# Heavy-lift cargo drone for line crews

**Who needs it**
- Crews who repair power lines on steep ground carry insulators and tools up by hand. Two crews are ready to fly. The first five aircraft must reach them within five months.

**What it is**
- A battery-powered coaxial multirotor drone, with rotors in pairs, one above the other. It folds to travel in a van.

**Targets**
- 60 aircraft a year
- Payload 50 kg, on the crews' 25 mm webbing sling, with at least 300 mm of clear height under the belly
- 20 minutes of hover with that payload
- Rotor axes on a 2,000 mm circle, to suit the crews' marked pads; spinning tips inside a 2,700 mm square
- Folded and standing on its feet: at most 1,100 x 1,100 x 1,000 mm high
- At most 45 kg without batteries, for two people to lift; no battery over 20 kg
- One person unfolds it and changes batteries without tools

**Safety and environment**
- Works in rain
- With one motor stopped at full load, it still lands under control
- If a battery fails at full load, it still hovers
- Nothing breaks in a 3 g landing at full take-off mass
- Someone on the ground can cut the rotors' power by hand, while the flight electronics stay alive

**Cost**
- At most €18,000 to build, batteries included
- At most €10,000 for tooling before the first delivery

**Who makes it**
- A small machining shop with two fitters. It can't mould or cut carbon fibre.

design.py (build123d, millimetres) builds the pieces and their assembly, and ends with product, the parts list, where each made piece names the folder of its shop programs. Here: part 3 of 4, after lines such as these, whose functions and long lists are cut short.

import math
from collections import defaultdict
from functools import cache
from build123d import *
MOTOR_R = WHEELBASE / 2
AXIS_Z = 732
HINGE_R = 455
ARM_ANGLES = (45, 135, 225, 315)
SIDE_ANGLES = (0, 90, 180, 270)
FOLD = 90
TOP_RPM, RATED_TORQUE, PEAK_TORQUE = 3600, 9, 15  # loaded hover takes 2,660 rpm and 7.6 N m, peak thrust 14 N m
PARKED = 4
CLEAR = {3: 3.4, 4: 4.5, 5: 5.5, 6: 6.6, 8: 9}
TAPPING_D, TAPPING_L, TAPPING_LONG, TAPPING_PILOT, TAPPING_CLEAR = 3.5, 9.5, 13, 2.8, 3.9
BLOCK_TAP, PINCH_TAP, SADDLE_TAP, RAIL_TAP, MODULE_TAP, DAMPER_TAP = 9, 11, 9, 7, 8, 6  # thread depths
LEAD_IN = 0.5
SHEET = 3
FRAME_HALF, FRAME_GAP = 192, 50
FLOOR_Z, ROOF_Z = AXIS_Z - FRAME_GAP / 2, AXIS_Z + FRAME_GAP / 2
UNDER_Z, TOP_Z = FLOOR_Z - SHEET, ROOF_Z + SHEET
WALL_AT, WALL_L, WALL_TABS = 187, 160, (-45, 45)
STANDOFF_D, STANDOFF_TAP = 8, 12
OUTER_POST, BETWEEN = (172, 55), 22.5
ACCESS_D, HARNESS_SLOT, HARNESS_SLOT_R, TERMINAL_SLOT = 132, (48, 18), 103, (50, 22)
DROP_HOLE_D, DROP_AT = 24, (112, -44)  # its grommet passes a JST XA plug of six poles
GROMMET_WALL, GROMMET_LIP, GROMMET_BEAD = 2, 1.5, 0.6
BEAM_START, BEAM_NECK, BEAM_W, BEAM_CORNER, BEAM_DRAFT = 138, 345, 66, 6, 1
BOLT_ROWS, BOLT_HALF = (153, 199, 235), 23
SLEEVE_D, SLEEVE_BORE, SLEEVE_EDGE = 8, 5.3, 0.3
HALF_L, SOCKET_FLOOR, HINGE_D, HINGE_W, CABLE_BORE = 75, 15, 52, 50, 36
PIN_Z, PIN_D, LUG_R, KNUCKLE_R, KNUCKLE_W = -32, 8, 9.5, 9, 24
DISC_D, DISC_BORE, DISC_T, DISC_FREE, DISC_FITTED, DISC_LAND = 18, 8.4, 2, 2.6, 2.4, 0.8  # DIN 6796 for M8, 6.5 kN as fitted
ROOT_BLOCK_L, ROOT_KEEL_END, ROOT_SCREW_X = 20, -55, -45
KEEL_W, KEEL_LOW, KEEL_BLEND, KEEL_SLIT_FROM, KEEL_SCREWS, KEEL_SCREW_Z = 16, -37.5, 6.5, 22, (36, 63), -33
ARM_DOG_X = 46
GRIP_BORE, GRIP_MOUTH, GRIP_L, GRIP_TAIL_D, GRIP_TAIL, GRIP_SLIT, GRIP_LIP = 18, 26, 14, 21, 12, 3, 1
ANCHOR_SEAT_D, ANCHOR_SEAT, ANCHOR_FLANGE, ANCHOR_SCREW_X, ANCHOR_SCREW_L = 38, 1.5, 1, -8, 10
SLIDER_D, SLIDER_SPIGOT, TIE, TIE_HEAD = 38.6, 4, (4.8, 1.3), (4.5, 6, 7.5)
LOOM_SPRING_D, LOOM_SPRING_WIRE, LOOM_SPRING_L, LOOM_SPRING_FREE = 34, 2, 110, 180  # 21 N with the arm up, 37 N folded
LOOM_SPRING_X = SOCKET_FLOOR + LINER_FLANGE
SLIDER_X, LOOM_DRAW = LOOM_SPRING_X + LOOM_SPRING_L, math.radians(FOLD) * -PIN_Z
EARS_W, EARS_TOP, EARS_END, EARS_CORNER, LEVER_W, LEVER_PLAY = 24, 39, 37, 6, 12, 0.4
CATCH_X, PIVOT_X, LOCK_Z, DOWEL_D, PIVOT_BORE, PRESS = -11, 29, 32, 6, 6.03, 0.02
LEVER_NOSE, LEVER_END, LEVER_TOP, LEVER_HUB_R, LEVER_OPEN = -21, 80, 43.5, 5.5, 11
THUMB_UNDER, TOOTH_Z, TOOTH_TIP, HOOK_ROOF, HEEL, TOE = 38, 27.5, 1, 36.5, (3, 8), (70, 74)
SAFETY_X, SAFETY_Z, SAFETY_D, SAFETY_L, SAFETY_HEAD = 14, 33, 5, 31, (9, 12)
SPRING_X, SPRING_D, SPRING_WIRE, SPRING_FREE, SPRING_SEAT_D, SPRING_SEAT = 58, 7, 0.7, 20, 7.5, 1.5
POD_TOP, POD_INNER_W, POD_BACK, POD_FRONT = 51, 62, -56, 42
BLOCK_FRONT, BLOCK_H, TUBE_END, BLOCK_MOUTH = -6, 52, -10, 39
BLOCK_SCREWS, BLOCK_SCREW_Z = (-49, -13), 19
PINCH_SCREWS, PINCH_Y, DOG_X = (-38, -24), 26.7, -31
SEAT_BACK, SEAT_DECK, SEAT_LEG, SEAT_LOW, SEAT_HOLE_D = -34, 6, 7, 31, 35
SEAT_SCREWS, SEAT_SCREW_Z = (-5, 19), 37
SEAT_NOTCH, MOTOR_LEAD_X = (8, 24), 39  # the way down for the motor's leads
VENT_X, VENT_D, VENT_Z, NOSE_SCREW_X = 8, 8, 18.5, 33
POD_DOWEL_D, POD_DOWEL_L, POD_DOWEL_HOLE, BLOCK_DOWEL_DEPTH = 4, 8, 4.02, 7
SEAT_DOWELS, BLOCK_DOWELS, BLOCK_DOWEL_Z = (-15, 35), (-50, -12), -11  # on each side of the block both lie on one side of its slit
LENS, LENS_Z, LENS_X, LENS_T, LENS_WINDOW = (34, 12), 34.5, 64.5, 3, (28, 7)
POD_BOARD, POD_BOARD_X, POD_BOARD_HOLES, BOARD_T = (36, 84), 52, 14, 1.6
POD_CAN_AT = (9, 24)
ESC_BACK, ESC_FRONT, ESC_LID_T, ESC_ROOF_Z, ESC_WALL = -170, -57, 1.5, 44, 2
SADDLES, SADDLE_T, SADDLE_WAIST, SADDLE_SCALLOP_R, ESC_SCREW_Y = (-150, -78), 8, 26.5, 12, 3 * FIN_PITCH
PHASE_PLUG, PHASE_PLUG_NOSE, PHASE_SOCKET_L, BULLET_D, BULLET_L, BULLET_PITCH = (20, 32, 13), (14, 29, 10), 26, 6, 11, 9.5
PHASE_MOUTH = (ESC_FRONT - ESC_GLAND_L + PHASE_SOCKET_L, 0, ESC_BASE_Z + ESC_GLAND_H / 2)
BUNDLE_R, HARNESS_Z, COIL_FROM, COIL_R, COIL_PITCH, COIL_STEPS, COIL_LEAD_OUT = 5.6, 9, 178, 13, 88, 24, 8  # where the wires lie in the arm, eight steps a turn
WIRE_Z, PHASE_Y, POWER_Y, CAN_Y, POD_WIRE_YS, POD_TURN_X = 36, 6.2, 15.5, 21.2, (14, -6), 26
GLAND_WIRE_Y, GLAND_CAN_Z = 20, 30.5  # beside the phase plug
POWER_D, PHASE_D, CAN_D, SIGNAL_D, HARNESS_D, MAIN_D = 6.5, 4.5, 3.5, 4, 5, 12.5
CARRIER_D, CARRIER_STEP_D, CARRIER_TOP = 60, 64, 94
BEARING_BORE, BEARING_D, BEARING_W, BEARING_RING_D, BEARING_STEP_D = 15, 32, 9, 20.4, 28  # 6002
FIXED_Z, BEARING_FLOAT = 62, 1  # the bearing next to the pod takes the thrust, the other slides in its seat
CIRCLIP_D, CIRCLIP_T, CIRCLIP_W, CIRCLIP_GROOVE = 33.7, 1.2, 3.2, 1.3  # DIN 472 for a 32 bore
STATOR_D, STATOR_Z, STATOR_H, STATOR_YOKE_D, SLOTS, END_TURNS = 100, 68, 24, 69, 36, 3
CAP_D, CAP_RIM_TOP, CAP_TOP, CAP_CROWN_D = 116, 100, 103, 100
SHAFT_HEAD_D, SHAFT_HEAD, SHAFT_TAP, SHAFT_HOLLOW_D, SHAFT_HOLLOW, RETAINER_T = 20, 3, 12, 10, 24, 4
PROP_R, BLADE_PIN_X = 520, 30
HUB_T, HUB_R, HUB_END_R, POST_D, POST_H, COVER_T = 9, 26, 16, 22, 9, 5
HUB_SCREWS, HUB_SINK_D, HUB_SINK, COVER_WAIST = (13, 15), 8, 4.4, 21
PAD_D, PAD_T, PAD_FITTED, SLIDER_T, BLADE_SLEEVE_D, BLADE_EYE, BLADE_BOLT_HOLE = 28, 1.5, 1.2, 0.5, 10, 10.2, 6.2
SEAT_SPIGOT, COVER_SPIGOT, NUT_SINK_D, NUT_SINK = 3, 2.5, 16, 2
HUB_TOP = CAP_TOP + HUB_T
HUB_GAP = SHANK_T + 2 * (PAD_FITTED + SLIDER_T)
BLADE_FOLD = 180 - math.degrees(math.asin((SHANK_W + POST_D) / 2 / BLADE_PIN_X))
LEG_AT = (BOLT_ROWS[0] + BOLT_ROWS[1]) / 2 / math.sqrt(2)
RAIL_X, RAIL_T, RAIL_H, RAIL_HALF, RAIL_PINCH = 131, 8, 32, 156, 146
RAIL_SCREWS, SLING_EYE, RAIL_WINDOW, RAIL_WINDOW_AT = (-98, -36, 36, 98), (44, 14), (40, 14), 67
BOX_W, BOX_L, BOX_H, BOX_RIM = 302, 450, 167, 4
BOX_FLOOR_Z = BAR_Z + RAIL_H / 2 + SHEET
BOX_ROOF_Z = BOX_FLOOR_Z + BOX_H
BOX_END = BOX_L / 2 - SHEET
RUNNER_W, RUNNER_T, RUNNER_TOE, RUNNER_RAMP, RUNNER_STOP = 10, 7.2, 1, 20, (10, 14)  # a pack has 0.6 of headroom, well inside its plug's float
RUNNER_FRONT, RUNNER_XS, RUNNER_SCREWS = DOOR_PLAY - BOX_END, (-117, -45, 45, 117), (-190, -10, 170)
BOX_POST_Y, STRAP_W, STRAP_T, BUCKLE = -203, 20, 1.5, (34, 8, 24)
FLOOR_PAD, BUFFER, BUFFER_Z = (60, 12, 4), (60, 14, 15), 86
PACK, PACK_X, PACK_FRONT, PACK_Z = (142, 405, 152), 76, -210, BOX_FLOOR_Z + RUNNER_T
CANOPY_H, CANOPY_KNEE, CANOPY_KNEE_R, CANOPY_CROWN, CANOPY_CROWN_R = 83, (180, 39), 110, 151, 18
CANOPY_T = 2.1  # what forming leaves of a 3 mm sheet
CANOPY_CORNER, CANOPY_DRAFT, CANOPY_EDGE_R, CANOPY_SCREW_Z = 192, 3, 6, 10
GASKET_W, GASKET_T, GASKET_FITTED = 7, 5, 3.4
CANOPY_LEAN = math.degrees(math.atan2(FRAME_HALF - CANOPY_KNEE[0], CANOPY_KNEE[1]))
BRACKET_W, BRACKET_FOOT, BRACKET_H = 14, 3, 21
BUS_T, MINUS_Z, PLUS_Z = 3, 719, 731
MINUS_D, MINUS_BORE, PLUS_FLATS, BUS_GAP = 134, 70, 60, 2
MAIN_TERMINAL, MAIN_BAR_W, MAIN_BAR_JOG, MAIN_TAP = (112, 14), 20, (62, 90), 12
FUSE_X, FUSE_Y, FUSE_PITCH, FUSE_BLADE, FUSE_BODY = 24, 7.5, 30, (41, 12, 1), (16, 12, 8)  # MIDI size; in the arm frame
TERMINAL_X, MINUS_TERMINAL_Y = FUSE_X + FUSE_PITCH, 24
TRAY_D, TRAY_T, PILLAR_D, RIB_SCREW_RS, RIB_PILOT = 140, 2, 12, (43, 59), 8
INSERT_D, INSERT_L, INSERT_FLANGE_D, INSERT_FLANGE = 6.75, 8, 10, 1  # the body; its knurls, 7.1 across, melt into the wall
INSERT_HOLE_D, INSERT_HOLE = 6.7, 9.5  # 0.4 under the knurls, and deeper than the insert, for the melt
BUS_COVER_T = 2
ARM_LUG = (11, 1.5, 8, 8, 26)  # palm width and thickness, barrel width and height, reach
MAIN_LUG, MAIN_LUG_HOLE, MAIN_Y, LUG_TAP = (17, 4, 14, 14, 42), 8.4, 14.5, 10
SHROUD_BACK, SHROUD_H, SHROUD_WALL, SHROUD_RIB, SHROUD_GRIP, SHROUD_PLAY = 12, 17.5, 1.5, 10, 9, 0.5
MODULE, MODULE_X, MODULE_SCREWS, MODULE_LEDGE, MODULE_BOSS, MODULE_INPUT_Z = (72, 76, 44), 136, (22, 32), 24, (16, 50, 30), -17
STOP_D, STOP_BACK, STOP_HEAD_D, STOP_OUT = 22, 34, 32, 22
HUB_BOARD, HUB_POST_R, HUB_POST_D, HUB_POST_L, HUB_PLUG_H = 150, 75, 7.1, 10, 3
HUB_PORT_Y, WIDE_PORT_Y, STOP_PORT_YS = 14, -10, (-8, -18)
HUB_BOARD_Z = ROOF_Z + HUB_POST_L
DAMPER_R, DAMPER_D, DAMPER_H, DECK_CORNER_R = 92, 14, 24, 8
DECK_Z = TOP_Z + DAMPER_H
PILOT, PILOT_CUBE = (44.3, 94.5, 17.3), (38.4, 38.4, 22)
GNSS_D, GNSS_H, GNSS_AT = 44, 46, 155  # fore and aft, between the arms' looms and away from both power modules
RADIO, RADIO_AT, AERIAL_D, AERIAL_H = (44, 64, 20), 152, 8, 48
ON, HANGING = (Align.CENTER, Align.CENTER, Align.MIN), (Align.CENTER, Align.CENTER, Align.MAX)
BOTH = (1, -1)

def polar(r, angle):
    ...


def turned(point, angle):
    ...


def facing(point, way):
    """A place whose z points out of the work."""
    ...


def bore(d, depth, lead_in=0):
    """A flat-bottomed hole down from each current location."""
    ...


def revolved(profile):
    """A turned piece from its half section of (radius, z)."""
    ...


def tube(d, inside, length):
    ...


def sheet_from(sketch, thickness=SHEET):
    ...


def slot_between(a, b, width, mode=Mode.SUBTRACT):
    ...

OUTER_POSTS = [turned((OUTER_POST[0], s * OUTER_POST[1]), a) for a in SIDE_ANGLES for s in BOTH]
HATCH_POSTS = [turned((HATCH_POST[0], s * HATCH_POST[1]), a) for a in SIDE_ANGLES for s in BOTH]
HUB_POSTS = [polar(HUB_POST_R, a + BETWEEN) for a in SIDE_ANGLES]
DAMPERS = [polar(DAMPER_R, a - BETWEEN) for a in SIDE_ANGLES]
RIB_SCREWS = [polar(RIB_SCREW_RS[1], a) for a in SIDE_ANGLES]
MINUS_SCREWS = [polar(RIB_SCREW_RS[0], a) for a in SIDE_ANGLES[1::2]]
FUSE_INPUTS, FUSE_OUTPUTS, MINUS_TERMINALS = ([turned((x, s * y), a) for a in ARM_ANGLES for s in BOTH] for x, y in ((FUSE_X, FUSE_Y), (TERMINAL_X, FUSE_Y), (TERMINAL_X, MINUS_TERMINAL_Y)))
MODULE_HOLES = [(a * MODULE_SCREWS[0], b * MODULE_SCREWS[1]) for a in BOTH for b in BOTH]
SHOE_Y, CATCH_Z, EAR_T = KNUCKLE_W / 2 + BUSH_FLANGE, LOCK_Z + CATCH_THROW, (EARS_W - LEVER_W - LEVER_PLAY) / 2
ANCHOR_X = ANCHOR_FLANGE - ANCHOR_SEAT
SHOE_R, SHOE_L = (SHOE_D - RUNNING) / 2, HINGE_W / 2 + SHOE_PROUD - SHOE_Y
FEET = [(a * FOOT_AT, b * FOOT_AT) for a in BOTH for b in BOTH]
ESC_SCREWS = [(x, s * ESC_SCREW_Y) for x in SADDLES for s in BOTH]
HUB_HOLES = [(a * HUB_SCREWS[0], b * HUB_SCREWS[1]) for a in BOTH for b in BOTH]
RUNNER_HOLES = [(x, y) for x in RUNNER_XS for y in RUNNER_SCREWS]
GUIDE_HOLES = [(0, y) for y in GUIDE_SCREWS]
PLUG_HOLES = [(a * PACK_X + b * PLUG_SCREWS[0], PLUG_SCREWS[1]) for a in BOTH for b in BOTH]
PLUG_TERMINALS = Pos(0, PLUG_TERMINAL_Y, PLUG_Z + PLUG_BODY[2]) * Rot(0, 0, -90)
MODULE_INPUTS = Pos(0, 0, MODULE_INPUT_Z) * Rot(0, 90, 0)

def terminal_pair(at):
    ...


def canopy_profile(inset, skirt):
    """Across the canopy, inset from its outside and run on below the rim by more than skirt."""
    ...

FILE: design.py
@cache
def canopy_form(inset, skirt):
    """A crowned square with its corners cut off, solid from skirt below the rim."""
    profile, draft = canopy_profile(inset, skirt + 1), math.tan(math.radians(CANOPY_DRAFT))
    with BuildPart() as form:
        extrude(profile, amount=2 * FRAME_HALF, both=True)
        extrude(profile.rotate(Axis.Z, 90), amount=2 * FRAME_HALF, both=True, mode=Mode.INTERSECT)
        with BuildSketch(Plane.XY.offset(-skirt)):
            across = 2 * (CANOPY_CORNER - inset + skirt * draft)
            Rectangle(across, across, rotation=45)
        extrude(amount=skirt + CANOPY_H + 5, taper=CANOPY_DRAFT, mode=Mode.INTERSECT)
        corner_faces = [f for f in form.faces().filter_by(GeomType.PLANE) if min(abs(f.normal_at().X), abs(f.normal_at().Y)) > 0.5]
        fillet([e for f in corner_faces for e in f.edges() if e.center().Z > 0.1 - skirt], CANOPY_EDGE_R - inset)
    return form.part


CANOPY_SCREW = Pos(FRAME_HALF - CANOPY_SCREW_Z * math.tan(math.radians(CANOPY_LEAN)), 0, CANOPY_SCREW_Z) * Rot(0, 90 - CANOPY_LEAN, 0)
CANOPY_FIXINGS = [Rot(0, 0, a) * Pos(0, s * OUTER_POST[1], 0) for a in SIDE_ANGLES[::2] for s in BOTH]


@cache
def make_canopy():
    outside, inside = canopy_form(0, 0), canopy_form(CANOPY_T, 5)
    with BuildPart() as canopy:
        add(outside)
        add(inside, mode=Mode.SUBTRACT)
        with Locations(*[at * CANOPY_SCREW * Pos(0, 0, 1) for at in CANOPY_FIXINGS]):
            bore(CLEAR[4], CANOPY_T + 2)
    return canopy.part


@cache
def make_canopy_gasket():
    """Closed-cell EPDM foam."""
    with BuildSketch() as gasket:
        for inset, mode in ((0, Mode.ADD), (GASKET_W, Mode.SUBTRACT)):
            RegularPolygon(FRAME_HALF - inset, 8, major_radius=False, rotation=BETWEEN, mode=mode)
        fillet(gasket.vertices(), CANOPY_EDGE_R)
    return sheet_from(gasket.sketch, GASKET_T)


@cache
def make_canopy_bracket():
    """In the canopy's coordinates, on a standoff; its face leans with the canopy's wall."""
    lean = math.radians(CANOPY_LEAN)
    wall = lambda z: (FRAME_HALF - CANOPY_T / math.cos(lean) - z * math.tan(lean), z)
    low, top = -GASKET_FITTED, BRACKET_H - GASKET_FITTED
    step_x, toe_x = OUTER_POST[0] + 4.5, FRAME_HALF - GASKET_W - 1
    with BuildPart() as bracket:
        with BuildSketch(Plane.XZ):
            Polygon((OUTER_POST[0] - 7, low), (toe_x, low), (toe_x, 1), wall(4), wall(top), (step_x, top), (step_x, low + BRACKET_FOOT), (OUTER_POST[0] - 7, low + BRACKET_FOOT), align=None)
        extrude(amount=BRACKET_W / 2, both=True)
        with Locations((OUTER_POST[0], 0, low + BRACKET_FOOT)):
            bore(CLEAR[4], BRACKET_FOOT)
        with Locations(CANOPY_SCREW):
            bore(TAPPING_PILOT, CANOPY_T + 8.5)
    return bracket.part


# ================================================================ power and avionics
def main_bar(line):
    """A bus plate's arm toward each power module, along a line that ends at its M8 terminal."""
    with BuildSketch() as bars:
        for angle in SIDE_ANGLES[::2]:
            points = [turned(p, angle) for p in line]
            for a, b in zip(points, points[1:]):
                slot_between(a, b, MAIN_BAR_W, Mode.ADD)
            with Locations(points[-1]):
                Circle(CLEAR[8] / 2, mode=Mode.SUBTRACT)
    return bars.sketch


@cache
def make_minus_bus():
    """A ring, notched round the pillars of the fuses' outputs."""
    bars = main_bar([(MINUS_D / 2 - MAIN_BAR_W / 2 - BUS_GAP, -MAIN_TERMINAL[1]), (MAIN_TERMINAL[0], -MAIN_TERMINAL[1])])
    with BuildSketch() as plate:
        Circle(MINUS_D / 2)
        Circle(MINUS_BORE / 2, mode=Mode.SUBTRACT)
        add(bars)
        with PolarLocations(TERMINAL_X - PILLAR_D / 2 - BUS_GAP, 4, ARM_ANGLES[0]):
            RectangleRounded(MINUS_BORE / 2, 2 * (FUSE_Y + BUS_GAP) + PILLAR_D, PILLAR_D / 2 + BUS_GAP, align=(Align.MIN, Align.CENTER), mode=Mode.SUBTRACT)
        with Locations(*MINUS_TERMINALS):
            Circle(CLEAR[5] / 2, mode=Mode.SUBTRACT)
        with Locations(*MINUS_SCREWS):
            Circle(TAPPING_CLEAR / 2, mode=Mode.SUBTRACT)
    return sheet_from(plate.sketch, BUS_T)


@cache
def make_plus_bus():
    bars = main_bar([(PLUS_FLATS / 3, 0), (MAIN_BAR_JOG[0], 0), (MAIN_BAR_JOG[1], MAIN_TERMINAL[1]), MAIN_TERMINAL])
    with BuildSketch() as plate:
        RegularPolygon(PLUS_FLATS / 2, 8, major_radius=False, rotation=BETWEEN)
        add(bars)
        Circle((PILLAR_D + 1) / 2, mode=Mode.SUBTRACT)
        with Locations(*FUSE_INPUTS):
            Circle(CLEAR[5] / 2, mode=Mode.SUBTRACT)
    return sheet_from(plate.sketch, BUS_T)


INSERT_LEVELS = ((MINUS_TERMINALS, MINUS_Z), (FUSE_INPUTS, PLUS_Z), (FUSE_OUTPUTS, PLUS_Z + BUS_T))


@cache
def make_bus_carrier():
    """An insulating floor with a pillar under every terminal, which keeps bare live metal 10 mm or more from the frame, and a column for the cover."""
    rib_h, column_h = MINUS_Z - FLOOR_Z, TOP_Z - FLOOR_Z
    with BuildPart() as carrier:
        Cylinder(TRAY_D / 2, TRAY_T, align=ON)
        Cylinder(PILLAR_D / 2, column_h, align=ON)
        with BuildSketch():
            with PolarLocations(sum(RIB_SCREW_RS) / 2, 4):
                SlotCenterToCenter(RIB_SCREW_RS[1] - RIB_SCREW_RS[0], STANDOFF_D)
        extrude(amount=rib_h)
        with Locations(*MINUS_TERMINALS):
            Cylinder(PILLAR_D / 2, rib_h - INSERT_FLANGE, align=ON)
        for x, z in ((FUSE_X, PLUS_Z), (TERMINAL_X, PLUS_Z + BUS_T)):
            with BuildSketch():
                with PolarLocations(x, 4, ARM_ANGLES[0]):
                    SlotCenterToCenter(2 * FUSE_Y, PILLAR_D, rotation=90)
            extrude(amount=z - FLOOR_Z - INSERT_FLANGE)
        with Locations(*[(x, y, z - FLOOR_Z) for spots, z in INSERT_LEVELS for x, y in spots]):
            bore(INSERT_HOLE_D, INSERT_HOLE)
        with Locations(*[Pos(*p) * Rot(180, 0, 0) for p in RIB_SCREWS], *[(x, y, rib_h) for x, y in MINUS_SCREWS], (0, 0, column_h)):
            bore(TAPPING_PILOT, RIB_PILOT + LEAD_IN)  # blind, so that no screw joins a pole to the frame
    return carrier.part


@cache
def make_bus_cover():
    with BuildSketch() as cover:
        Circle(TRAY_D / 2)
        Circle(TAPPING_CLEAR / 2, mode=Mode.SUBTRACT)
    return sheet_from(cover.sketch, BUS_COVER_T)


@cache
def make_terminal_insert():
    """Its flange takes the terminal's clamping force, so no plastic creeps in the joint."""
    r, flange = INSERT_D / 2, INSERT_FLANGE_D / 2
    return revolved([(2.5, -INSERT_L), (r - LEAD_IN, -INSERT_L), (r, LEAD_IN - INSERT_L), (r, -INSERT_FLANGE), (flange, -INSERT_FLANGE), (flange, 0), (2.5, 0)])


@cache
def make_branch_fuse():
    """From its input's hole, under the blade."""
    with BuildPart() as fuse:
        with Locations((FUSE_PITCH / 2, 0, FUSE_BLADE[2] / 2)):
            Box(*FUSE_BLADE)
            Box(*FUSE_BODY)
        with Locations((0, 0, FUSE_BLADE[2]), (FUSE_PITCH, 0, FUSE_BLADE[2])):
            bore(SLEEVE_BORE, FUSE_BLADE[2])
    return fuse.part


def cable_lug(sizes, hole):
    """A crimped ring lug, with its barrel toward +x."""
    palm_w, palm_t, barrel_w, barrel_h, reach = sizes
    with BuildPart() as lug:
        with BuildSketch():
            Circle(palm_w / 2)
            Rectangle(reach / 2, min(palm_w, barrel_w) - 1, align=(Align.MIN, Align.CENTER))
            Circle(hole / 2, mode=Mode.SUBTRACT)
        extrude(amount=palm_t)
        with BuildSketch(Plane.YZ.offset(reach * 0.4)):
            RectangleRounded(barrel_w, barrel_h, barrel_h / 2 - 1, align=(Align.CENTER, Align.MIN))
        extrude(amount=reach * 0.6)
    return lug.part


@cache
def make_arm_lug():
    return cable_lug(ARM_LUG, SLEEVE_BORE)


@cache
def make_main_lug():
    return cable_lug(MAIN_LUG, MAIN_LUG_HOLE)

@cache
def make_terminal_cover():
    """Over a pair of main terminals, with a wall between the poles and a notch for each lead."""
    room_l, room_w = SHROUD_BACK + MAIN_LUG[4] + SHROUD_PLAY, 2 * (MAIN_Y + SHROUD_PLAY) + MAIN_LUG[0]
    from_back = (Align.MIN, Align.CENTER, Align.MIN)
    with BuildPart() as cover:
        with Locations((-SHROUD_BACK - SHROUD_WALL, 0, 0)):
            Box(room_l + 2 * SHROUD_WALL, room_w + 2 * SHROUD_WALL, SHROUD_H, align=from_back)
        fillet(cover.edges().filter_by(Axis.Z), SHROUD_WALL)
        with Locations((-SHROUD_BACK, 0, 0)):
            with GridLocations(0, (room_w + SHROUD_RIB) / 2, 1, 2):
                Box(room_l, (room_w - SHROUD_RIB) / 2, SHROUD_H - SHROUD_WALL, align=from_back, mode=Mode.SUBTRACT)
        with BuildSketch(Plane.YZ.offset(MAIN_LUG[4])):
            with GridLocations(2 * MAIN_Y, 0, 2, 1):
                SlotCenterToCenter(MAIN_LUG[3], MAIN_D + SHROUD_PLAY, rotation=90)
        extrude(amount=SHROUD_PLAY + SHROUD_WALL, mode=Mode.SUBTRACT)
        with Locations((0, 0, SHROUD_H)):
            bore(CLEAR[4], SHROUD_H)
            bore(CAP_HEADS[4][0] + SHROUD_PLAY, SHROUD_H - SHROUD_GRIP)
    return cover.part


MODULE_TERMINALS = [(MAIN_TERMINAL[0] - MODULE_X, s * MAIN_TERMINAL[1], z - UNDER_Z) for s, z in zip(BOTH, (PLUS_Z, MINUS_Z))]


@cache
def make_power_module():
    """Its two M8 outputs lie on ledges that come up under the bus plates' arms; the boss with its two M8 inputs reaches down through its hatch."""
    with BuildPart() as module:
        Box(*MODULE, align=ON)
        fillet(module.edges().filter_by(Axis.Z), 4)
        with Locations((0, 0, MODULE[2])):
            with GridLocations(0, 8, 1, 7):
                Box(MODULE[0] / 2, 4, 5, align=(Align.MIN, Align.CENTER, Align.MAX), mode=Mode.SUBTRACT)
        for s, (_, _, z) in zip(BOTH, MODULE_TERMINALS):
            with Locations(((MODULE_LEDGE - MODULE[0]) / 2, s * MODULE[1] / 4, z)):
                Box(MODULE_LEDGE, MODULE[1] / 2, MODULE[2], align=ON, mode=Mode.SUBTRACT)
        with BuildSketch():
            RectangleRounded(*MODULE_BOSS[:2], 2, align=(Align.MAX, Align.CENTER))
        extrude(amount=-MODULE_BOSS[2])
        terminal_pair(MODULE_INPUTS)
        with Locations(*MODULE_TERMINALS):
            bore(8, MAIN_TAP)
        with Locations(*[Pos(x, y) * Rot(180, 0, 0) for x, y in MODULE_HOLES]):
            bore(4, MODULE_TAP)
    return module.part


@cache
def make_stop_button():
    """From the panel's outer face, without its nut, which is a separate piece."""
    r, head = STOP_D / 2, STOP_HEAD_D / 2
    return revolved([(0, -STOP_BACK), (r, -STOP_BACK), (r, 0), (r + 3, 0), (r + 3, 6), (r - 3, 6), (r - 3, STOP_OUT - 9), (head, STOP_OUT - 9), (head, STOP_OUT - 4), (r - 3, STOP_OUT), (0, STOP_OUT)])


@cache
def make_stop_nut():
    with BuildSketch() as nut:
        RegularPolygon(13, 6, major_radius=False)
        Circle(STOP_D / 2, mode=Mode.SUBTRACT)
    return sheet_from(nut.sketch, 4)


@cache
def make_hub_board():
    with BuildSketch() as board:
        RegularPolygon(HUB_BOARD / 2, 8, major_radius=False, rotation=BETWEEN)
        with Locations(*HUB_POSTS):
            Circle(CLEAR[4] / 2, mode=Mode.SUBTRACT)
    return sheet_from(board.sketch, BOARD_T)


@cache
def make_board_standoff():
    return tube(HUB_POST_D, 4, HUB_POST_L)


@cache
def make_damper():
    with BuildPart() as damper:
        Cylinder(DAMPER_D / 2, DAMPER_H, align=ON)
        with Locations((0, 0, DAMPER_H / 2)):
            Torus(DAMPER_D / 2 + 3, 5, mode=Mode.SUBTRACT)
        with Locations(Pos(0, 0, DAMPER_H), Rot(180, 0, 0)):
            bore(4, DAMPER_TAP)
    return damper.part


@cache
def make_avionics_deck():
    across = DAMPER_R * math.sqrt(2) + 2 * DECK_CORNER_R
    with BuildSketch() as deck:
        RectangleRounded(across, across, DECK_CORNER_R, rotation=45 - BETWEEN)
        with Locations(*DAMPERS):
            Circle(CLEAR[4] / 2, mode=Mode.SUBTRACT)
        with PolarLocations(46, 2):
            SlotOverall(70, 28, rotation=90, mode=Mode.SUBTRACT)
    return sheet_from(deck.sketch)


@cache
def make_flight_controller():
    with BuildPart() as pilot:
        Box(*PILOT, align=ON)
        with Locations((0, 0, PILOT[2])):
            Box(*PILOT_CUBE, align=ON)
        chamfer(pilot.edges().filter_by(Axis.Z), 2)
    return pilot.part


@cache
def make_gnss_receiver():
    r = GNSS_D / 2
    return revolved([(0, 0), (r, 0), (r, 14), (r - 6, 18), (r - 8, GNSS_H - 3), (r - 11, GNSS_H), (0, GNSS_H)])


@cache
def make_radio():
    with BuildPart() as radio:
        Box(*RADIO, align=ON)
        fillet(radio.edges().filter_by(Axis.Z), 3)
        with GridLocations(0, RADIO[1] - 2 * AERIAL_D, 1, 2):
            Cylinder(AERIAL_D / 2, RADIO[2] + AERIAL_H, align=ON)
    return radio.part


def grommet(length, width, blind=False):
    """For a slot or a round hole of that size in a plate that stands on z = 0."""
    shape = lambda more, **how: SlotOverall(length + more, width + more, **how) if length > width else Circle((width + more) / 2, **how)
    with BuildPart() as ring:
        for z, height, more in ((-GROMMET_LIP, GROMMET_LIP, 2 * GROMMET_BEAD), (0, SHEET, 0), (SHEET, GROMMET_LIP, 2 * GROMMET_WALL)):
            with BuildSketch(Plane.XY.offset(z)):
                add(shape(more, mode=Mode.PRIVATE))
                if not (blind and z == SHEET):
                    add(shape(-2 * GROMMET_WALL, mode=Mode.PRIVATE), mode=Mode.SUBTRACT)
            extrude(amount=height)
    return ring.part


@cache
def make_round_grommet():
    return grommet(DROP_HOLE_D, DROP_HOLE_D)


@cache
def make_oval_grommet():
    return grommet(*HARNESS_SLOT)


@cache
def make_blind_grommet():
    """Over a power module's terminals."""
    return grommet(*TERMINAL_SLOT, blind=True)


# ================================================================ standard parts
CAP_HEADS = {4: (7, 4, 3), 5: (8.5, 5, 4), 8: (13, 8, 6)}
CAPTIVE_WASHERS = {5: (10, 2.2), 8: (16, 3.6)}  # a spring washer on a flat one: diameter, and height when tight
TERMINAL_BOLTS = {5: 12, 8: 16}
BUTTON_HEADS = {4: (7.6, 2.2, 2.5), 5: (9.5, 2.75, 3), 6: (10.5, 3.3, 4)}
WASHERS = {4: (9, 4.3, 0.8), 6: (12, 6.4, 1.6)}
LOCKNUTS = {4: (7, 3.2, 5), 6: (10, 5.2, 7)}


@cache
def make_screw(kind, m, length):
    """ISO 4762 cap screw, ISO 7380 button screw or ISO 4026 set screw."""
    r = m / 2
    shank = [(0, -length), (r - 0.12 * m, -length), (r, 0.12 * m - length), (r, 0)]
    if kind == "Cap":
        d, top, key = CAP_HEADS[m]
        head = [(d / 2, 0), (d / 2, 0.9 * top), (0.45 * d, top)]
    elif kind == "Button":
        d, top, key = BUTTON_HEADS[m]
        head = [(d / 2, 0), (d / 2, 0.15 * top), (0.45 * d, 0.4 * top), (0.2 * d + 0.2, top)]
    else:
        top, key, head = 0, r, []
    with BuildPart() as screw:
        with BuildSketch(Plane.XZ):
            Polygon(*shank, *head, (0, top), align=None)
        revolve(axis=Axis.Z)
        with BuildSketch(Plane.XY.offset(top)):
            RegularPolygon(key / 2, 6, major_radius=False)
        extrude(amount=-0.5 * (top or m), mode=Mode.SUBTRACT)
    return screw.part


@cache
def make_terminal_bolt(m):
    """A cap screw with captive washers, from the face that they bear on."""
    (d, height), screw = CAPTIVE_WASHERS[m], make_screw("Cap", m, TERMINAL_BOLTS[m])
    with BuildPart() as bolt:
        with Locations((0, 0, height)):
            add(screw)
        Cylinder(d / 2, height / 2, align=ON)
        Cylinder(0.45 * d, height, align=ON)
    return bolt.part


@cache
def make_tapping_screw(length):
    with BuildPart() as screw:
        with BuildSketch(Plane.XZ):
            Polygon((0, -length), (0.35, -length), (TAPPING_D / 2, 2.8 - length), (TAPPING_D / 2, 0), (3.3, 0), (3.3, 1.7), (2.25, 2.9), (0, 2.9), align=None)
        revolve(axis=Axis.Z)
        with Locations((0, 0, 2.9)):
            for angle in (0, 90):
                Box(3.4, 0.8, 1.5, rotation=(0, 0, angle), align=HANGING, mode=Mode.SUBTRACT)
    return screw.part


@cache
def make_locknut(m):
    flats, hexagon, height = LOCKNUTS[m]
    with BuildPart() as nut:
        with BuildSketch():
            RegularPolygon(flats / 2, 6, major_radius=False)
        extrude(amount=hexagon)
        with Locations((0, 0, hexagon)):
            Cone(0.47 * flats, 0.4 * flats, height - hexagon, align=ON)
        Hole(m / 2)
    return nut.part


@cache
def make_washer(m):
    return tube(*WASHERS[m])


@cache
def make_dowel(d, length):
    r, edge = d / 2, d / 10
    return revolved([(0, 0), (r - edge, 0), (r, edge), (r, length - edge), (r - edge, length), (0, length)])


# ================================================================ where each copy goes, what joins it, and in which order
places, bodies = defaultdict(list), {"frame": []}
joins, joints, stops, springs, couples, drives, cables = [], [], [], [], [], [], []
WORLD, OVER = Location(), Rot(180, 0, 0)
UP, DOWN, OUT, IN, LEFT, RIGHT = (0, 0, 1), (0, 0, -1), (1, 0, 0), (-1, 0, 0), (0, 1, 0), (0, -1, 0)
UPRIGHT = Location(Plane.XZ)  # a flat piece's x and y become x and z
ACROSS = Location(Plane.YZ)  # a flat piece's x and y become y and z
TAPPER, LONG_TAPPER = "Tapping screw 3.5x9.5", "Tapping screw 3.5x13"
FUSED_Z, PORT_Z = PLUS_Z + BUS_T + FUSE_BLADE[2], HUB_BOARD_Z + BOARD_T + HUB_PLUG_H


def point(at, p=(0, 0, 0)):
    return [round(v, 4) for v in (at * Pos(*p)).position]


def way(at, v=UP):
    return [round(c, 6) for c in ((at * Pos(*v)).position - at.position).normalized()]


def put(piece, at, body="frame"):
    places[piece].append(at)
    bodies.setdefault(body, []).append(name := f"{piece}-{len(places[piece])}")
    return name


def join(how, one, *others):
    joins.extend([one, other, how] for other in others)


def step(copies, at=None, v=UP, travel=60):
    copies = [copies] if isinstance(copies, str) else list(copies)
    return [{"put": copies, **({"from": way(at, v), "travel": travel} if at is not None else {})}]


def group(name, steps, at, v, travel):
    return [{"group": name, "steps": steps}, *step("@" + name, at, v, travel)]


def fasten(piece, spots, body="frame"):
    """Screws or nuts, each run in along its own axis; those that come the same way share a step."""
    ways = defaultdict(list)
    for at in spots:
        ways[tuple(way(at))].append(put(piece, at, body))
    length = piece.rpartition("x")[2]
    return [{"put": names, "from": list(v), "travel": (int(length) if length.isdigit() else 12) + 3} for v, names in ways.items()]


def bent(corners, r):
    """Points and directions along straights that are joined by arcs of radius r."""
    corners = [Vector(*c) for c in corners]
    heads = [(b - a).normalized() for a, b in zip(corners, corners[1:])]
    run = [(corners[0], heads[0])]
    for corner, before, after in zip(corners[1:], heads, heads[1:]):
        half = math.radians(before.get_angle(after)) / 2
        if half > 0.01:
            reach = r * math.tan(half)
            run.append((corner - before * reach, before))
            if half > 0.5:
                run.append((corner + (after - before).normalized() * (r / math.cos(half) - r), (before + after).normalized()))
            run.append((corner + after * reach, after))
        else:
            run.append((corner, before))
    run.append((corners[-1], heads[-1]))
    return [(p, v) for k, (p, v) in enumerate(run) if k == len(run) - 1 or (run[k + 1][0] - p).length > 1.5]


def cable(d, colour, at, corners, body="frame", beyond=(), r=None):
    """beyond: the bodies that carry it further out, each from its x on."""
    owner = lambda p: [body, *(name for x, name in beyond if p.X > x)][-1]
    cables.append({"d": d, "finish": f"{colour} rubber", "through": [[owner(p), point(at, p), way(at, v)] for p, v in bent(corners, r or 3.1 * d)]})


def propeller(tag, at, body, upper):
    """Built and balanced on the bench, then fitted whole with four screws."""
    hub = at * Pos(0, 0, CAP_TOP)
    seat = put("Hub seat", hub, body)
    steps = step(seat)
    pins = [at * Rot(0, 0, angle) * Pos(BLADE_PIN_X, 0, HUB_TOP) for angle in (0, 180)]
    steps += step([put("Blade sleeve", pin * Pos(0, 0, -SEAT_SPIGOT), body) for pin in pins], at)
    steps += step([put("Blade pad", pin, body) for pin in pins], at)
    under = [put("Blade washer", pin * Pos(0, 0, PAD_FITTED), body) for pin in pins]
    steps += step(under, at)
    for side, pin, washer in zip("ab", pins, under):
        name = f"blade {tag} {side}"
        blade = put("Upper blade" if upper else "Lower blade", pin * Pos(0, 0, HUB_GAP / 2) * (WORLD if upper else OVER), name)
        steps += step(blade, at)
        joints.append({"name": name, "type": "hinge", "on": body, "moves": name, "at": point(pin), "axis": way(at), "range": [-BLADE_FOLD, BLADE_FOLD], "holds_by": [washer, blade]})
        stops.extend({"joint": name, "at": s * BLADE_FOLD, "between": [blade, seat]} for s in BOTH)
    steps += step([put("Blade washer", pin * Pos(0, 0, HUB_GAP - PAD_FITTED - SLIDER_T), body) for pin in pins], at)
    steps += step([put("Blade pad", pin * Pos(0, 0, HUB_GAP - PAD_T), body) for pin in pins], at)
    steps += step(put("Hub cover", at * Pos(0, 0, HUB_TOP + HUB_GAP), body), at)
    steps += fasten("Button screw M6x35", [pin * Pos(0, 0, HUB_GAP + COVER_T) for pin in pins], body)
    steps += fasten("Locknut M6", [pin * Pos(0, 0, NUT_SINK - HUB_T) * OVER for pin in pins], body)
    return group(f"propeller {tag}", steps, at, UP, 20) + fasten("Cap screw M4x12", [hub * Pos(x, y, HUB_T - HUB_SINK) for x, y in HUB_HOLES], body)


def dowelled(host, spots, body):
    """Pressed in at spots on the pod's inner width, until they stand out by a cheek's thickness."""
    dowels = [put("Pod dowel", at * Pos(0, 0, SHEET - POD_DOWEL_L), body) for at in spots]
    join("press", host, *dowels)
    return [s for dowel, at in zip(dowels, spots) for s in step(dowel, at, UP, POD_DOWEL_L)]


def drive(tag, at, arm, upper):
    """One motor on its seat, with its controller and propeller: the steps of each of the three."""
    body, spun = f"rotor {tag}", at * Rot(0, 0, 90 + PARKED)
    base, stator = put("Motor base", at, arm), put("Stator", at, arm)
    motor = step(base)
    cap, shaft, ring = (put(piece, spun, body) for piece in ("Rotor cap", "Motor shaft", "Magnet ring"))
    fixed, floating = ([put("Bearing outer ring", at * Pos(0, 0, z), arm), put("Bearing inner ring", at * Pos(0, 0, z), body)] for z in (FIXED_Z, CARRIER_TOP - BEARING_W))
    motor += step(fixed, at, DOWN, 25) + step(put("Circlip", at * Pos(0, 0, FIXED_Z - CIRCLIP_T), arm), at, DOWN, 15)
    motor += step(put("Bearing spacer", at * Pos(0, 0, FIXED_Z + BEARING_W), body), at, UP, 35) + step(floating, at, UP, 25)
    join("press", fixed[0], base)
    join("press", shaft, fixed[1], floating[1])
    motor += step(stator, at, UP, 40)
    motor += group(f"bell {tag}", step(cap) + step(shaft, at, UP, 55) + step(ring, at, DOWN, 20), at, UP, 50)
    motor += step(put("Shaft retainer", at * Pos(0, 0, FIXED_Z - RETAINER_T), body), at, DOWN, 15)
    motor += fasten("Button screw M6x12", [at * Pos(0, 0, FIXED_Z - RETAINER_T) * OVER], body)
    join("glue", shaft, *motor[-1]["put"])  # thread locker
    seat = put("Motor seat", at, arm)
    seated = step(seat) + dowelled(seat, [at * facing((x, s * POD_INNER_W / 2, SEAT_SCREW_Z), (0, s, 0)) for s in BOTH for x in SEAT_DOWELS], arm)
    motor += group(f"seat {tag}", seated, at, DOWN, 20)
    motor += fasten("Cap screw M5x14", [at * Pos(x, y, POD_TOP - SEAT_DECK) * OVER for x, y in FEET], arm)
    join("glue", stator, base)
    join("glue", ring, cap)
    join("press", shaft, cap)
    joints.append({"name": body, "type": "hinge", "on": arm, "moves": body, "at": point(at, (0, 0, CAP_TOP)), "axis": way(at)})
    drives.append({"joint": body, "by": [stator, ring], "rated": RATED_TORQUE, "peak": PEAK_TORQUE, "speed": TOP_RPM * 6, "brake": False})

    case, module = put("Controller case", at, arm), put("Speed controller", at, arm)
    lid = put("Controller lid", at * Pos(0, 0, BLOCK_H / 2), arm)
    socket, plug = (put(piece, at * Pos(PHASE_MOUTH), arm) for piece in ("Phase socket", "Phase plug"))
    join("glue", case, module, lid)  # potting
    join("glue", socket, module)
    join("snap", plug, socket)
    controller = group(f"controller {tag}", step(case) + step(module, at, DOWN, 25) + step(socket, at, DOWN, 25) + step(lid, at, DOWN, 20), at, UP, 40)
    controller += fasten("Cap screw M4x25", [at * Pos(x, y, ESC_ROOF_Z) for x, y in ESC_SCREWS], arm)
    back, z = PHASE_MOUTH[0] + PHASE_PLUG[0], PHASE_MOUTH[2]
    for s in (-1, 0, 1):
        cable(PHASE_D, "black", at, [(back, s * BULLET_PITCH, z), (back + 4, s * BULLET_PITCH, z), (0, s * PHASE_Y, z), (MOTOR_LEAD_X, s * PHASE_Y, z), (MOTOR_LEAD_X, s * PHASE_Y, STATOR_Z - END_TURNS)], arm)
    beside_plug = [(x, GLAND_WIRE_Y, GLAND_CAN_Z) for x in (ESC_FRONT, BLOCK_FRONT)]
    cable(CAN_D, "black", at, [*beside_plug, (POD_TURN_X - 12, CAN_Y, WIRE_Z - 2), (POD_TURN_X, CAN_Y, WIRE_Z - 2), (POD_FRONT, *POD_CAN_AT), (POD_BOARD_X, *POD_CAN_AT)], arm)
    # The plug is mated on the bare block, with the motor held beside the pod on its 85 mm leads.
    lowered = [[(SHEET + 1) * c for c in way(at, RIGHT if upper else LEFT)], [40 * c for c in way(at, UP)]]  # then sideways, into the first cheek
    return controller + step(plug, at, OUT, 25), [{"group": f"motor {tag}", "steps": motor}, {"put": [f"@motor {tag}"], "path": lowered}], propeller(tag, spun, body, upper)


def in_loom(angle, hinge_ends):
    """A wire's corners, at its angle in the bundle: through the joint, in a braided sleeve, to the slider, then in a loose helix, which gives 80 mm where folding asks for 50."""
    bundled = [(x, *polar(BUNDLE_R, angle)) for x in (*hinge_ends, HINGE_R + SLIDER_X, HINGE_R + SLIDER_X + GRIP_L + GRIP_TAIL + 4)]
    return bundled + [(HINGE_R + COIL_FROM + k * COIL_PITCH / 8 + COIL_LEAD_OUT * (k == COIL_STEPS), *polar(COIL_R, angle + 45 * k)) for k in range(COIL_STEPS + 1)]


def arm_wires(at, arm, slider):
    """Each controller's supply pair from its lugs to its gland, and the harness. The bundle's lay between anchor and slider, which evens out the bend, is drawn straight"""
    r, lug_end, hinge_ends = 3.05 * POWER_D, TERMINAL_X + ARM_LUG[4], [BOLT_ROWS[1], *(HINGE_R - s * (SOCKET_FLOOR + 20) for s in BOTH)]
    beyond = ((HINGE_R, arm), (HINGE_R + SLIDER_X - SLIDER_SPIGOT, slider), (HINGE_R + COIL_FROM + COIL_PITCH / 2, arm))
    poles = (("red", 1, FUSE_Y, FUSED_Z, BUNDLE_R), ("black", -1, MINUS_TERMINAL_Y, MINUS_Z + BUS_T, COIL_R))
    for s, seats in zip(BOTH, ((3, 2), (1, 4))):
        for (colour, level, lug_y, lug_z, gathered), tube_y, seat in zip(poles, POD_WIRE_YS, seats):
            side, low, angle = s * level, s * (WIRE_Z - 2 * r - 2), 90 + 72 * seat
            start, top = (side * lug_y, lug_z + ARM_LUG[3] / 2 - AXIS_Z), s * WIRE_Z
            corners = [(lug_end, *start), (lug_end + 6, *start), (BEAM_START - 8, *polar(gathered, angle)), *in_loom(angle, hinge_ends), (MOTOR_R + POD_BACK, s * tube_y, low), (MOTOR_R + POD_TURN_X, s * tube_y, low),
                       *[(MOTOR_R + x, side * y, top) for x, y in ((POD_TURN_X, POWER_Y), (0, POWER_Y), (PHASE_MOUTH[0] + PHASE_PLUG[0] + 4, GLAND_WIRE_Y), (ESC_FRONT, GLAND_WIRE_Y))]]
            cable(POWER_D, colour, at, corners, beyond=beyond, r=r)
    port_z = PORT_Z - AXIS_Z
    cable(HARNESS_D, "black", at, [(HUB_BOARD / 2, 0, port_z), (HARNESS_SLOT_R - 11, 0, port_z), (HARNESS_SLOT_R + 11, 0, HARNESS_Z + 2), (BEAM_START, 0, HARNESS_Z), *in_loom(90, hinge_ends),
                                   (MOTOR_R + POD_BACK, 0, HARNESS_Z), (MOTOR_R + BLOCK_FRONT + 10, 0, HARNESS_Z), (MOTOR_R + NOSE_SCREW_X, 0, 0), (MOTOR_R + POD_BOARD_X, 0, 0)], beyond=beyond)


def tied(piece, at, body):
    """A grip and its tie, which go on the loom before its lugs are crimped."""
    grip, tie = put(piece, at, body), put("Loom tie", at * Pos(0, 0, GRIP_L + GRIP_TAIL / 2), body)
    join("tie", tie, grip)
    return step(grip) + [{"put": [tie], "in_place": "tied"}]


def arm_root(k, at):
    hinge = at * Pos(HINGE_R, 0, 0)
    beam, half = put("Root beam", at), put("Root hinge", hinge)
    sleeves = [put("Tapped sleeve" if x == BOLT_ROWS[-1] else "Beam sleeve", at * Pos(x, s * BOLT_HALF, -FRAME_GAP / 2)) for x in BOLT_ROWS for s in BOTH]
    shoulder = hinge * Pos(CATCH_X, EAR_T - EARS_W / 2, CATCH_Z) * Rot(-90, 0, 0) * Rot(0, 0, 180)
    catch, nut_side = put("Catch pin", shoulder), shoulder * Pos(0, 0, -EAR_T) * OVER
    join("glue", beam, half, *sleeves)
    steps = step(beam) + step(sleeves, at) + step(half, at, OUT, 70)
    steps += fasten("Button screw M5x6", [hinge * facing((ROOT_SCREW_X, s * HINGE_W / 2, 0), (0, s, 0)) for s in BOTH])  # they end in the beam's wall and back up the bond; set to 1.5 N m, half of what strips it
    steps += step(catch, at, LEFT, 35) + step(put("Washer M4", nut_side), at, RIGHT, 15) + fasten("Locknut M4", [nut_side * Pos(0, 0, WASHERS[4][2])])
    return group(f"root {k}", steps, at, UP, 70), half, catch


def folding_arm(k, at, root_half, catch):
    """The steps that build the arm and pin it on, and those that fit its propellers."""
    arm, lock, hinge, pod = f"arm {k}", f"lock {k}", at * Pos(HINGE_R, 0, 0), at * Pos(MOTOR_R, 0, 0)
    arm_tube, half, block = put("Arm tube", at, arm), put("Arm hinge", hinge, arm), put("Pod block", pod, arm)
    liner = put("Loom liner", hinge * facing((SOCKET_FLOOR, 0, 0), IN), arm)
    join("glue", liner, half)
    steps = step(arm_tube) + group(f"arm half {k}", step(half) + step(liner, at, OUT, HALF_L + 5), at, IN, 70)
    steps += fasten("Button screw M4x6", [hinge * Pos(ARM_DOG_X, 0, HINGE_D / 2)], arm)  # it ends in the tube's wall
    steps += fasten("Cap screw M4x16", [hinge * facing((x, KEEL_W / 2, KEEL_SCREW_Z), LEFT) for x in KEEL_SCREWS], arm)
    for s in BOTH:
        bush = put("Hinge bush", hinge * facing((0, s * KNUCKLE_W / 2, PIN_Z), (0, s, 0)), arm)
        steps += step(bush, at, (0, s, 0), 30)
        join("glue", bush, half)  # retaining compound
    for x in SADDLES:
        saddle = put("Controller saddle", pod * Pos(x, 0, 0) * ACROSS, arm)
        steps += step(saddle, at, OUT, 10 - x)
        join("glue", saddle, arm_tube)
    pinned = step(block) + dowelled(block, [pod * facing((x, s * POD_INNER_W / 2, s * BLOCK_DOWEL_Z), (0, s, 0)) for s in BOTH for x in BLOCK_DOWELS], arm)
    steps += group(f"block {k}", pinned, at, OUT, 55)
    loom, loom_ends = f"loom {k}", [(x, 0, 0) for x in (LOOM_SPRING_X, SLIDER_X)]
    coil, on_loom = put("Loom spring", hinge * facing(loom_ends[0], OUT), arm), tied("Loom slider", hinge * facing(loom_ends[1], OUT), loom)
    steps += step(coil, at, OUT, MOTOR_R - HINGE_R) + group(f"slider {k}", on_loom, at, OUT, MOTOR_R - HINGE_R - LOOM_SPRING_L)  # drawn in with the loom
    steps += fasten("Set screw M5x10", [pod * facing((DOG_X, 2 - POD_INNER_W / 2, 0), RIGHT)], arm)
    steps += fasten("Cap screw M4x35", [pod * Pos(x, PINCH_Y, BLOCK_H / 2) for x in PINCH_SCREWS], arm)
    join("clamp", arm_tube, half, block)

    upper, lower = (drive(f"{k} {level}", pod * turn, arm, level == "upper") for level, turn in (("upper", WORLD), ("lower", OVER)))
    controllers, motors, propellers = (a + b for a, b in zip(upper, lower))
    near, far = (put("Pod cheek", pod * turn * Pos(0, -POD_INNER_W / 2, 0) * UPRIGHT, arm) for turn in (WORLD, OVER))
    on_cheek = lambda x, z: [pod * facing((x, a * (POD_INNER_W / 2 + SHEET), b * z), (0, a, 0)) for a in BOTH for b in BOTH]
    steps += controllers + step(far, at, LEFT, 20) + motors + step(near, at, RIGHT, 20)
    steps += fasten("Button screw M4x10", [spot for x in BLOCK_SCREWS for spot in on_cheek(x, BLOCK_SCREW_Z)], arm)
    steps += fasten("Cap screw M4x10", [spot for x in SEAT_SCREWS for spot in on_cheek(x, SEAT_SCREW_Z)], arm)

    nose, lenses = put("Pod nose", pod, arm), [put("Lens", pod * Pos(LENS_X, 0, s * LENS_Z) * ACROSS, arm) for s in BOTH]
    join("glue", nose, *lenses)
    light = step(nose) + step(lenses, at, OUT, 10) + step(put("Pod board", pod * Pos(POD_BOARD_X, 0, 0) * ACROSS, arm), at, IN, 35)
    light += fasten(TAPPER, [pod * facing((POD_BOARD_X, 0, s * POD_BOARD_HOLES), IN) for s in BOTH], arm)
    steps += group(f"nose {k}", light, at, OUT, 30) + fasten(LONG_TAPPER, on_cheek(NOSE_SCREW_X, VENT_Z), arm)

    root = group(f"anchor {k}", tied("Loom anchor", hinge * Pos(ANCHOR_X, 0, 0) * Rot(0, -90, 0), "frame"), at, OUT, 45)  # the loom goes through the beam ahead of it
    root += fasten("Set screw M5x10", [hinge * facing((ANCHOR_SCREW_X, HINGE_W / 2, 0), LEFT)])
    on_pin = lambda turn, y: hinge * Pos(0, 0, PIN_Z) * turn * Pos(0, -y, 0) * UPRIGHT
    for turn in (WORLD, OVER):
        root.append({"put": [put("Friction shoe", on_pin(turn, SHOE_Y))], "path": [[SHOE_L * c for c in way(at * turn, LEFT)], [30 * c for c in way(at, OUT)]]})
    steps, shoe_end = root + group(arm, steps, at, OUT, 30), SHOE_Y + SHOE_L
    head = on_pin(OVER, shoe_end + 2 * DISC_FITTED)
    steps += step(put("Disc spring", on_pin(OVER, shoe_end)), at, LEFT, 15) + step(put("Disc spring", head * OVER), at, LEFT, 15)
    steps += step(put("Hinge pin", head), at, LEFT, 75) + step(put("Washer M6", on_pin(WORLD, shoe_end)), at, RIGHT, 15)
    steps += fasten("Locknut M6", [on_pin(WORLD, shoe_end + WASHERS[6][2])])
    spring_foot = (SPRING_X, 0, HINGE_D / 2 - SPRING_SEAT)
    spring, lever = put("Lock spring", hinge * Pos(spring_foot), arm), put("Lock lever", hinge * UPRIGHT, lock)
    pivot = put("Dowel", hinge * facing((PIVOT_X, -EARS_W / 2, LOCK_Z), LEFT), arm)
    join("press", pivot, half)
    fold, safety, safety_at = f"fold {k}", f"safety {k}", (SAFETY_X, EARS_W / 2, SAFETY_Z)
    pin = put("Safety pin", hinge * facing(safety_at, LEFT), safety)
    steps += step(spring, at, UP, 20) + step(lever, at, UP, 25) + step(pivot, at, LEFT, 30) + step(pin, at, LEFT, SAFETY_L + 5)

    joints.insert(0, {"name": fold, "type": "hinge", "on": "frame", "moves": arm, "at": point(hinge, (0, 0, PIN_Z)), "axis": way(at, LEFT), "range": [0, FOLD], "after": {safety: SAFETY_L, lock: LEVER_OPEN}, "holds_by": [lever, catch]})
    joints.append({"name": lock, "type": "hinge", "on": arm, "moves": lock, "at": point(hinge, (PIVOT_X, 0, LOCK_Z)), "axis": way(at, LEFT), "range": [0, LEVER_OPEN], "after": {safety: SAFETY_L}})
    joints.append({"name": safety, "type": "slide", "on": arm, "moves": safety, "at": point(hinge, safety_at), "axis": way(at, LEFT), "range": [0, SAFETY_L], "comes_out": True})
    stops.extend({"joint": fold, "at": angle, "between": [half, root_half]} for angle in (0, FOLD))
    stops.extend({"joint": lock, "at": angle, "between": [lever, other]} for angle, other in ((0, catch), (LEVER_OPEN, half)))
    stops.append({"joint": safety, "at": 0, "between": [pin, half]})
    springs.append({"copy": spring, "from": [arm, point(hinge, spring_foot)], "to": [lock, point(hinge, (SPRING_X, 0, THUMB_UNDER + SPRING_SEAT))]})
    joints.append({"name": loom, "type": "slide", "on": arm, "moves": loom, "at": point(hinge, loom_ends[1]), "axis": way(at, IN), "range": [0, LOOM_DRAW]})
    couples.append({"follows": loom, "drive": fold, "ratio": LOOM_DRAW / FOLD, "cable": True})
    springs.append({"copy": coil, "from": [arm, point(hinge, loom_ends[0])], "to": [loom, point(hinge, loom_ends[1])]})
    arm_wires(at, arm, loom)
    return steps, propellers


def power():
    """Bus plates and fuses on the lower plate. A power module comes out from below on its hatch, once its inputs are unbolted from the side and its outputs from above."""
    floor, under = Pos(0, 0, FLOOR_Z), Pos(0, 0, UNDER_Z)
    carrier, inserts = put("Bus carrier", floor), [put("Terminal insert", Pos(*p, z)) for spots, z in INSERT_LEVELS for p in spots]
    join("press", carrier, *inserts)  # set in hot
    steps = group("carrier", step(carrier) + step(inserts, WORLD, UP, 15), WORLD, UP, 60) + fasten(TAPPER, [under * Pos(*p) * OVER for p in RIB_SCREWS])
    steps += step(put("Minus bus", Pos(0, 0, MINUS_Z)), WORLD) + fasten(TAPPER, [Pos(*p, MINUS_Z + BUS_T) for p in MINUS_SCREWS])
    steps += step(put("Plus bus", Pos(0, 0, PLUS_Z)), WORLD)
    steps += step([put("Branch fuse", Rot(0, 0, a) * Pos(FUSE_X, s * FUSE_Y, PLUS_Z + BUS_T)) for a in ARM_ANGLES for s in BOTH], WORLD)
    steps += fasten("Terminal bolt M5x12", [Pos(*p, FUSED_Z) for p in FUSE_INPUTS])
    below = lambda angle: Rot(0, 0, angle) * Pos(0, 0, UNDER_Z - SHEET)
    for a in SIDE_ANGLES[::2]:
        hatch = step(put("Module hatch", below(a))) + step(put("Power module", below(a) * Pos(MODULE_X, 0, SHEET)), WORLD, UP, 25)
        hatch += fasten("Button screw M4x10", [below(a) * Pos(MODULE_X + x, y) * OVER for x, y in MODULE_HOLES])
        steps += group(f"module {a}", hatch, WORLD, DOWN, 60)
    steps += step([put("Plain hatch", below(a)) for a in SIDE_ANGLES[1::2]], WORLD, DOWN)
    steps += fasten("Button screw M4x14", [below(0) * Pos(*p) * OVER for p in OUTER_POSTS + HATCH_POSTS])
    return steps + fasten("Terminal bolt M8x16", [below(a) * Pos(MODULE_X + x, y, SHEET + z + BUS_T) for a in SIDE_ANGLES[::2] for x, y, z in MODULE_TERMINALS])


def arm_terminals():
    """Once the arms are on and their looms pushed through the beams, the lugs are laid and bolted through the upper plate's opening."""
    steps = []
    for spots, y, z in ((MINUS_TERMINALS, MINUS_TERMINAL_Y, MINUS_Z + BUS_T), (FUSE_OUTPUTS, FUSE_Y, FUSED_Z)):
        for a in ARM_ANGLES:
            lugs = [put("Arm lug", Rot(0, 0, a) * Pos(TERMINAL_X, s * y, z)) for s in BOTH]
            steps.append({"put": lugs, "path": [[0, 0, ROOF_Z - ARM_LUG[3] - 3 - z], point(Rot(0, 0, a), (-ARM_LUG[4], 0, 0)), [0, 0, 60]]})
        steps += fasten("Terminal bolt M5x12", [Pos(*p, z + ARM_LUG[1]) for p in spots])
    return steps + step(put("Bus cover", Pos(0, 0, TOP_Z)), WORLD) + fasten(TAPPER, [Pos(0, 0, TOP_Z + BUS_COVER_T)])

def main_leads():
    """Four 50 mm2 leads, made up with a lug at each end, are bolted from the packs' plugs to the power modules once the landing gear is on."""
    steps, (_, palm_t, _, barrel, reach) = [], MAIN_LUG
    for a, angle in zip(BOTH, SIDE_ANGLES[::2]):
        plug, module = Pos(a * PACK_X, BOX_END, BOX_FLOOR_Z) * PLUG_TERMINALS, Rot(0, 0, angle) * Pos(MODULE_X, 0, UNDER_Z) * MODULE_INPUTS
        for at in (plug, module):
            steps += step([put("Main lug", at * Pos(0, s * MAIN_Y)) for s in BOTH], at, UP, 20) + fasten("Terminal bolt M8x16", [at * Pos(0, s * MAIN_Y, palm_t) for s in BOTH])
            steps += step(put("Terminal cover", at), at, UP, 25) + fasten("Cap screw M4x16", [at * Pos(0, 0, SHROUD_GRIP)])
        for s, colour in zip(BOTH, ("red", "black")):
            (x, y, z), end = (point(at, (reach, s * MAIN_Y, barrel / 2)) for at in (plug, module))
            edge, jog = end[0] + s * (MAIN_D + 1.5) / 2, y - 22 + end[1] / 4
            cable(MAIN_D, colour, WORLD, [(x, y, z), (x, jog, z), (edge, jog - abs(edge - x), z), (edge, end[1], z), (*end[:2], end[2] - 10), end])
    return steps


def avionics():
    top, right, back, left, front = Pos(0, 0, TOP_Z), *(Rot(0, 0, a) for a in SIDE_ANGLES)
    steps = step(put("Hub board", Pos(0, 0, HUB_BOARD_Z)), WORLD) + fasten("Button screw M4x8", [Pos(*p, HUB_BOARD_Z + BOARD_T) for p in HUB_POSTS])
    deck, pilot = put("Avionics deck", Pos(0, 0, DECK_Z)), put("Flight controller", Pos(0, 0, DECK_Z + SHEET))
    steps += step(deck, WORLD) + fasten("Button screw M4x8", [Pos(*p, DECK_Z + SHEET) for p in DAMPERS]) + step(pilot, WORLD)
    units = [put("GNSS receiver", top * side * Pos(GNSS_AT, 0)) for side in (back, front)] + [put("Radio", top * right * Pos(RADIO_AT, 0))]
    join("glue", pilot, deck)  # foam tape
    join("glue", "Upper plate-1", *units)  # foam tape
    port, pilot_z, (drop_x, drop_y) = lambda y, out=0: (HUB_BOARD / 2 + out, y, PORT_Z), DECK_Z + SHEET + 0.7 * PILOT[2], DROP_AT
    for side in (back, front):
        cable(CAN_D, "black", side, [port(HUB_PORT_Y), (GNSS_AT - math.sqrt(GNSS_D**2 / 4 - HUB_PORT_Y**2), HUB_PORT_Y, PORT_Z)])
    cable(SIGNAL_D, "black", right, [port(HUB_PORT_Y), (RADIO_AT - RADIO[0] / 2, HUB_PORT_Y, PORT_Z)])
    for side, y, end in ((left, HUB_PORT_Y, PILOT[0] / 2), (front, WIDE_PORT_Y, PILOT[1] / 2)):
        cable(SIGNAL_D, "black", side, [port(y), (drop_x, y, PORT_Z), (drop_x, y, pilot_z), (end, y, pilot_z)])
    for side in (right, left):
        cable(SIGNAL_D, "black", side, [port(-HUB_PORT_Y), (drop_x, -HUB_PORT_Y, PORT_Z), (drop_x, drop_y - 2, PORT_Z), (drop_x, drop_y + 12, MINUS_Z)])
    for s, y in zip(BOTH, STOP_PORT_YS):
        x = drop_x + s * CAN_D
        cable(CAN_D, "black", back, [port(y), (x, y, PORT_Z), (x, drop_y, PORT_Z), (x, drop_y, AXIS_Z), (x, -s * CAN_D, AXIS_Z), (WALL_AT + SHEET / 2 - STOP_BACK, -s * CAN_D, AXIS_Z)])
    return steps + step(units, WORLD)


def battery_box():
    """What stands on the floor: runners, guide, post, walls, the back with both plugs, and the lid."""
    floor, roof, lying = Pos(0, 0, BOX_FLOOR_Z), Pos(0, 0, BOX_ROOF_Z), ACROSS * Pos(0, 0, -RUNNER_W / 2)
    below = [put("Pack runner", floor * Pos(x, 0) * lying) for x in RUNNER_XS] + [put("Pack guide", floor)]
    above = [put("Pack runner", roof * Pos(x, 0) * Rot(0, 180, 0) * lying) for x in RUNNER_XS]
    deck, pads = put("Box floor", floor * Pos(0, 0, -SHEET)), [put("Floor pad", floor * Pos(0, s * LEG_AT, -SHEET - FLOOR_PAD[2])) for s in BOTH]
    steps = step(deck) + step(pads, WORLD, DOWN) + step(below, WORLD) + fasten("Button screw M4x8", [floor * Pos(*p, -SHEET) * OVER for p in RUNNER_HOLES + GUIDE_HOLES])
    steps += step(put("Box post", floor * Pos(0, BOX_POST_Y)), WORLD) + fasten("Button screw M4x10", [floor * Pos(0, BOX_POST_Y, -SHEET) * OVER])
    steps = group("box floor", steps, WORLD, UP, 60) + fasten("Button screw M4x8", [floor * Pos(s * RAIL_X, y) for y in RAIL_SCREWS for s in BOTH])
    steps += fasten("Button screw M4x30", [floor * Pos(a * RAIL_X, b * RAIL_PINCH) for a in BOTH for b in BOTH])
    walls = [put("Box side", floor * Rot(0, 0, a) * Pos(BOX_W / 2 - SHEET, 0) * ACROSS) for a in SIDE_ANGLES[::2]]
    back, lid = put("Box back", floor * Pos(0, BOX_L / 2) * UPRIGHT), put("Box lid", roof)
    plugs = step(back) + step([put("Pack plug", floor * Pos(s * PACK_X, BOX_END)) for s in BOTH], WORLD, RIGHT)
    plugs += fasten("Button screw M4x10", [floor * facing((x, BOX_L / 2, z), LEFT) for x, z in PLUG_HOLES])
    cover = step(lid) + step(above, WORLD, DOWN) + fasten("Button screw M4x8", [roof * Pos(*p, SHEET) for p in RUNNER_HOLES])
    join("glue", deck, *walls, back, *pads)
    join("glue", lid, *walls, back)
    steps += step(walls, WORLD) + group("box back", plugs, WORLD, UP, 20) + group("box lid", cover, WORLD, UP, 40)
    return steps + fasten("Button screw M4x10", [roof * Pos(0, BOX_POST_Y, SHEET)])
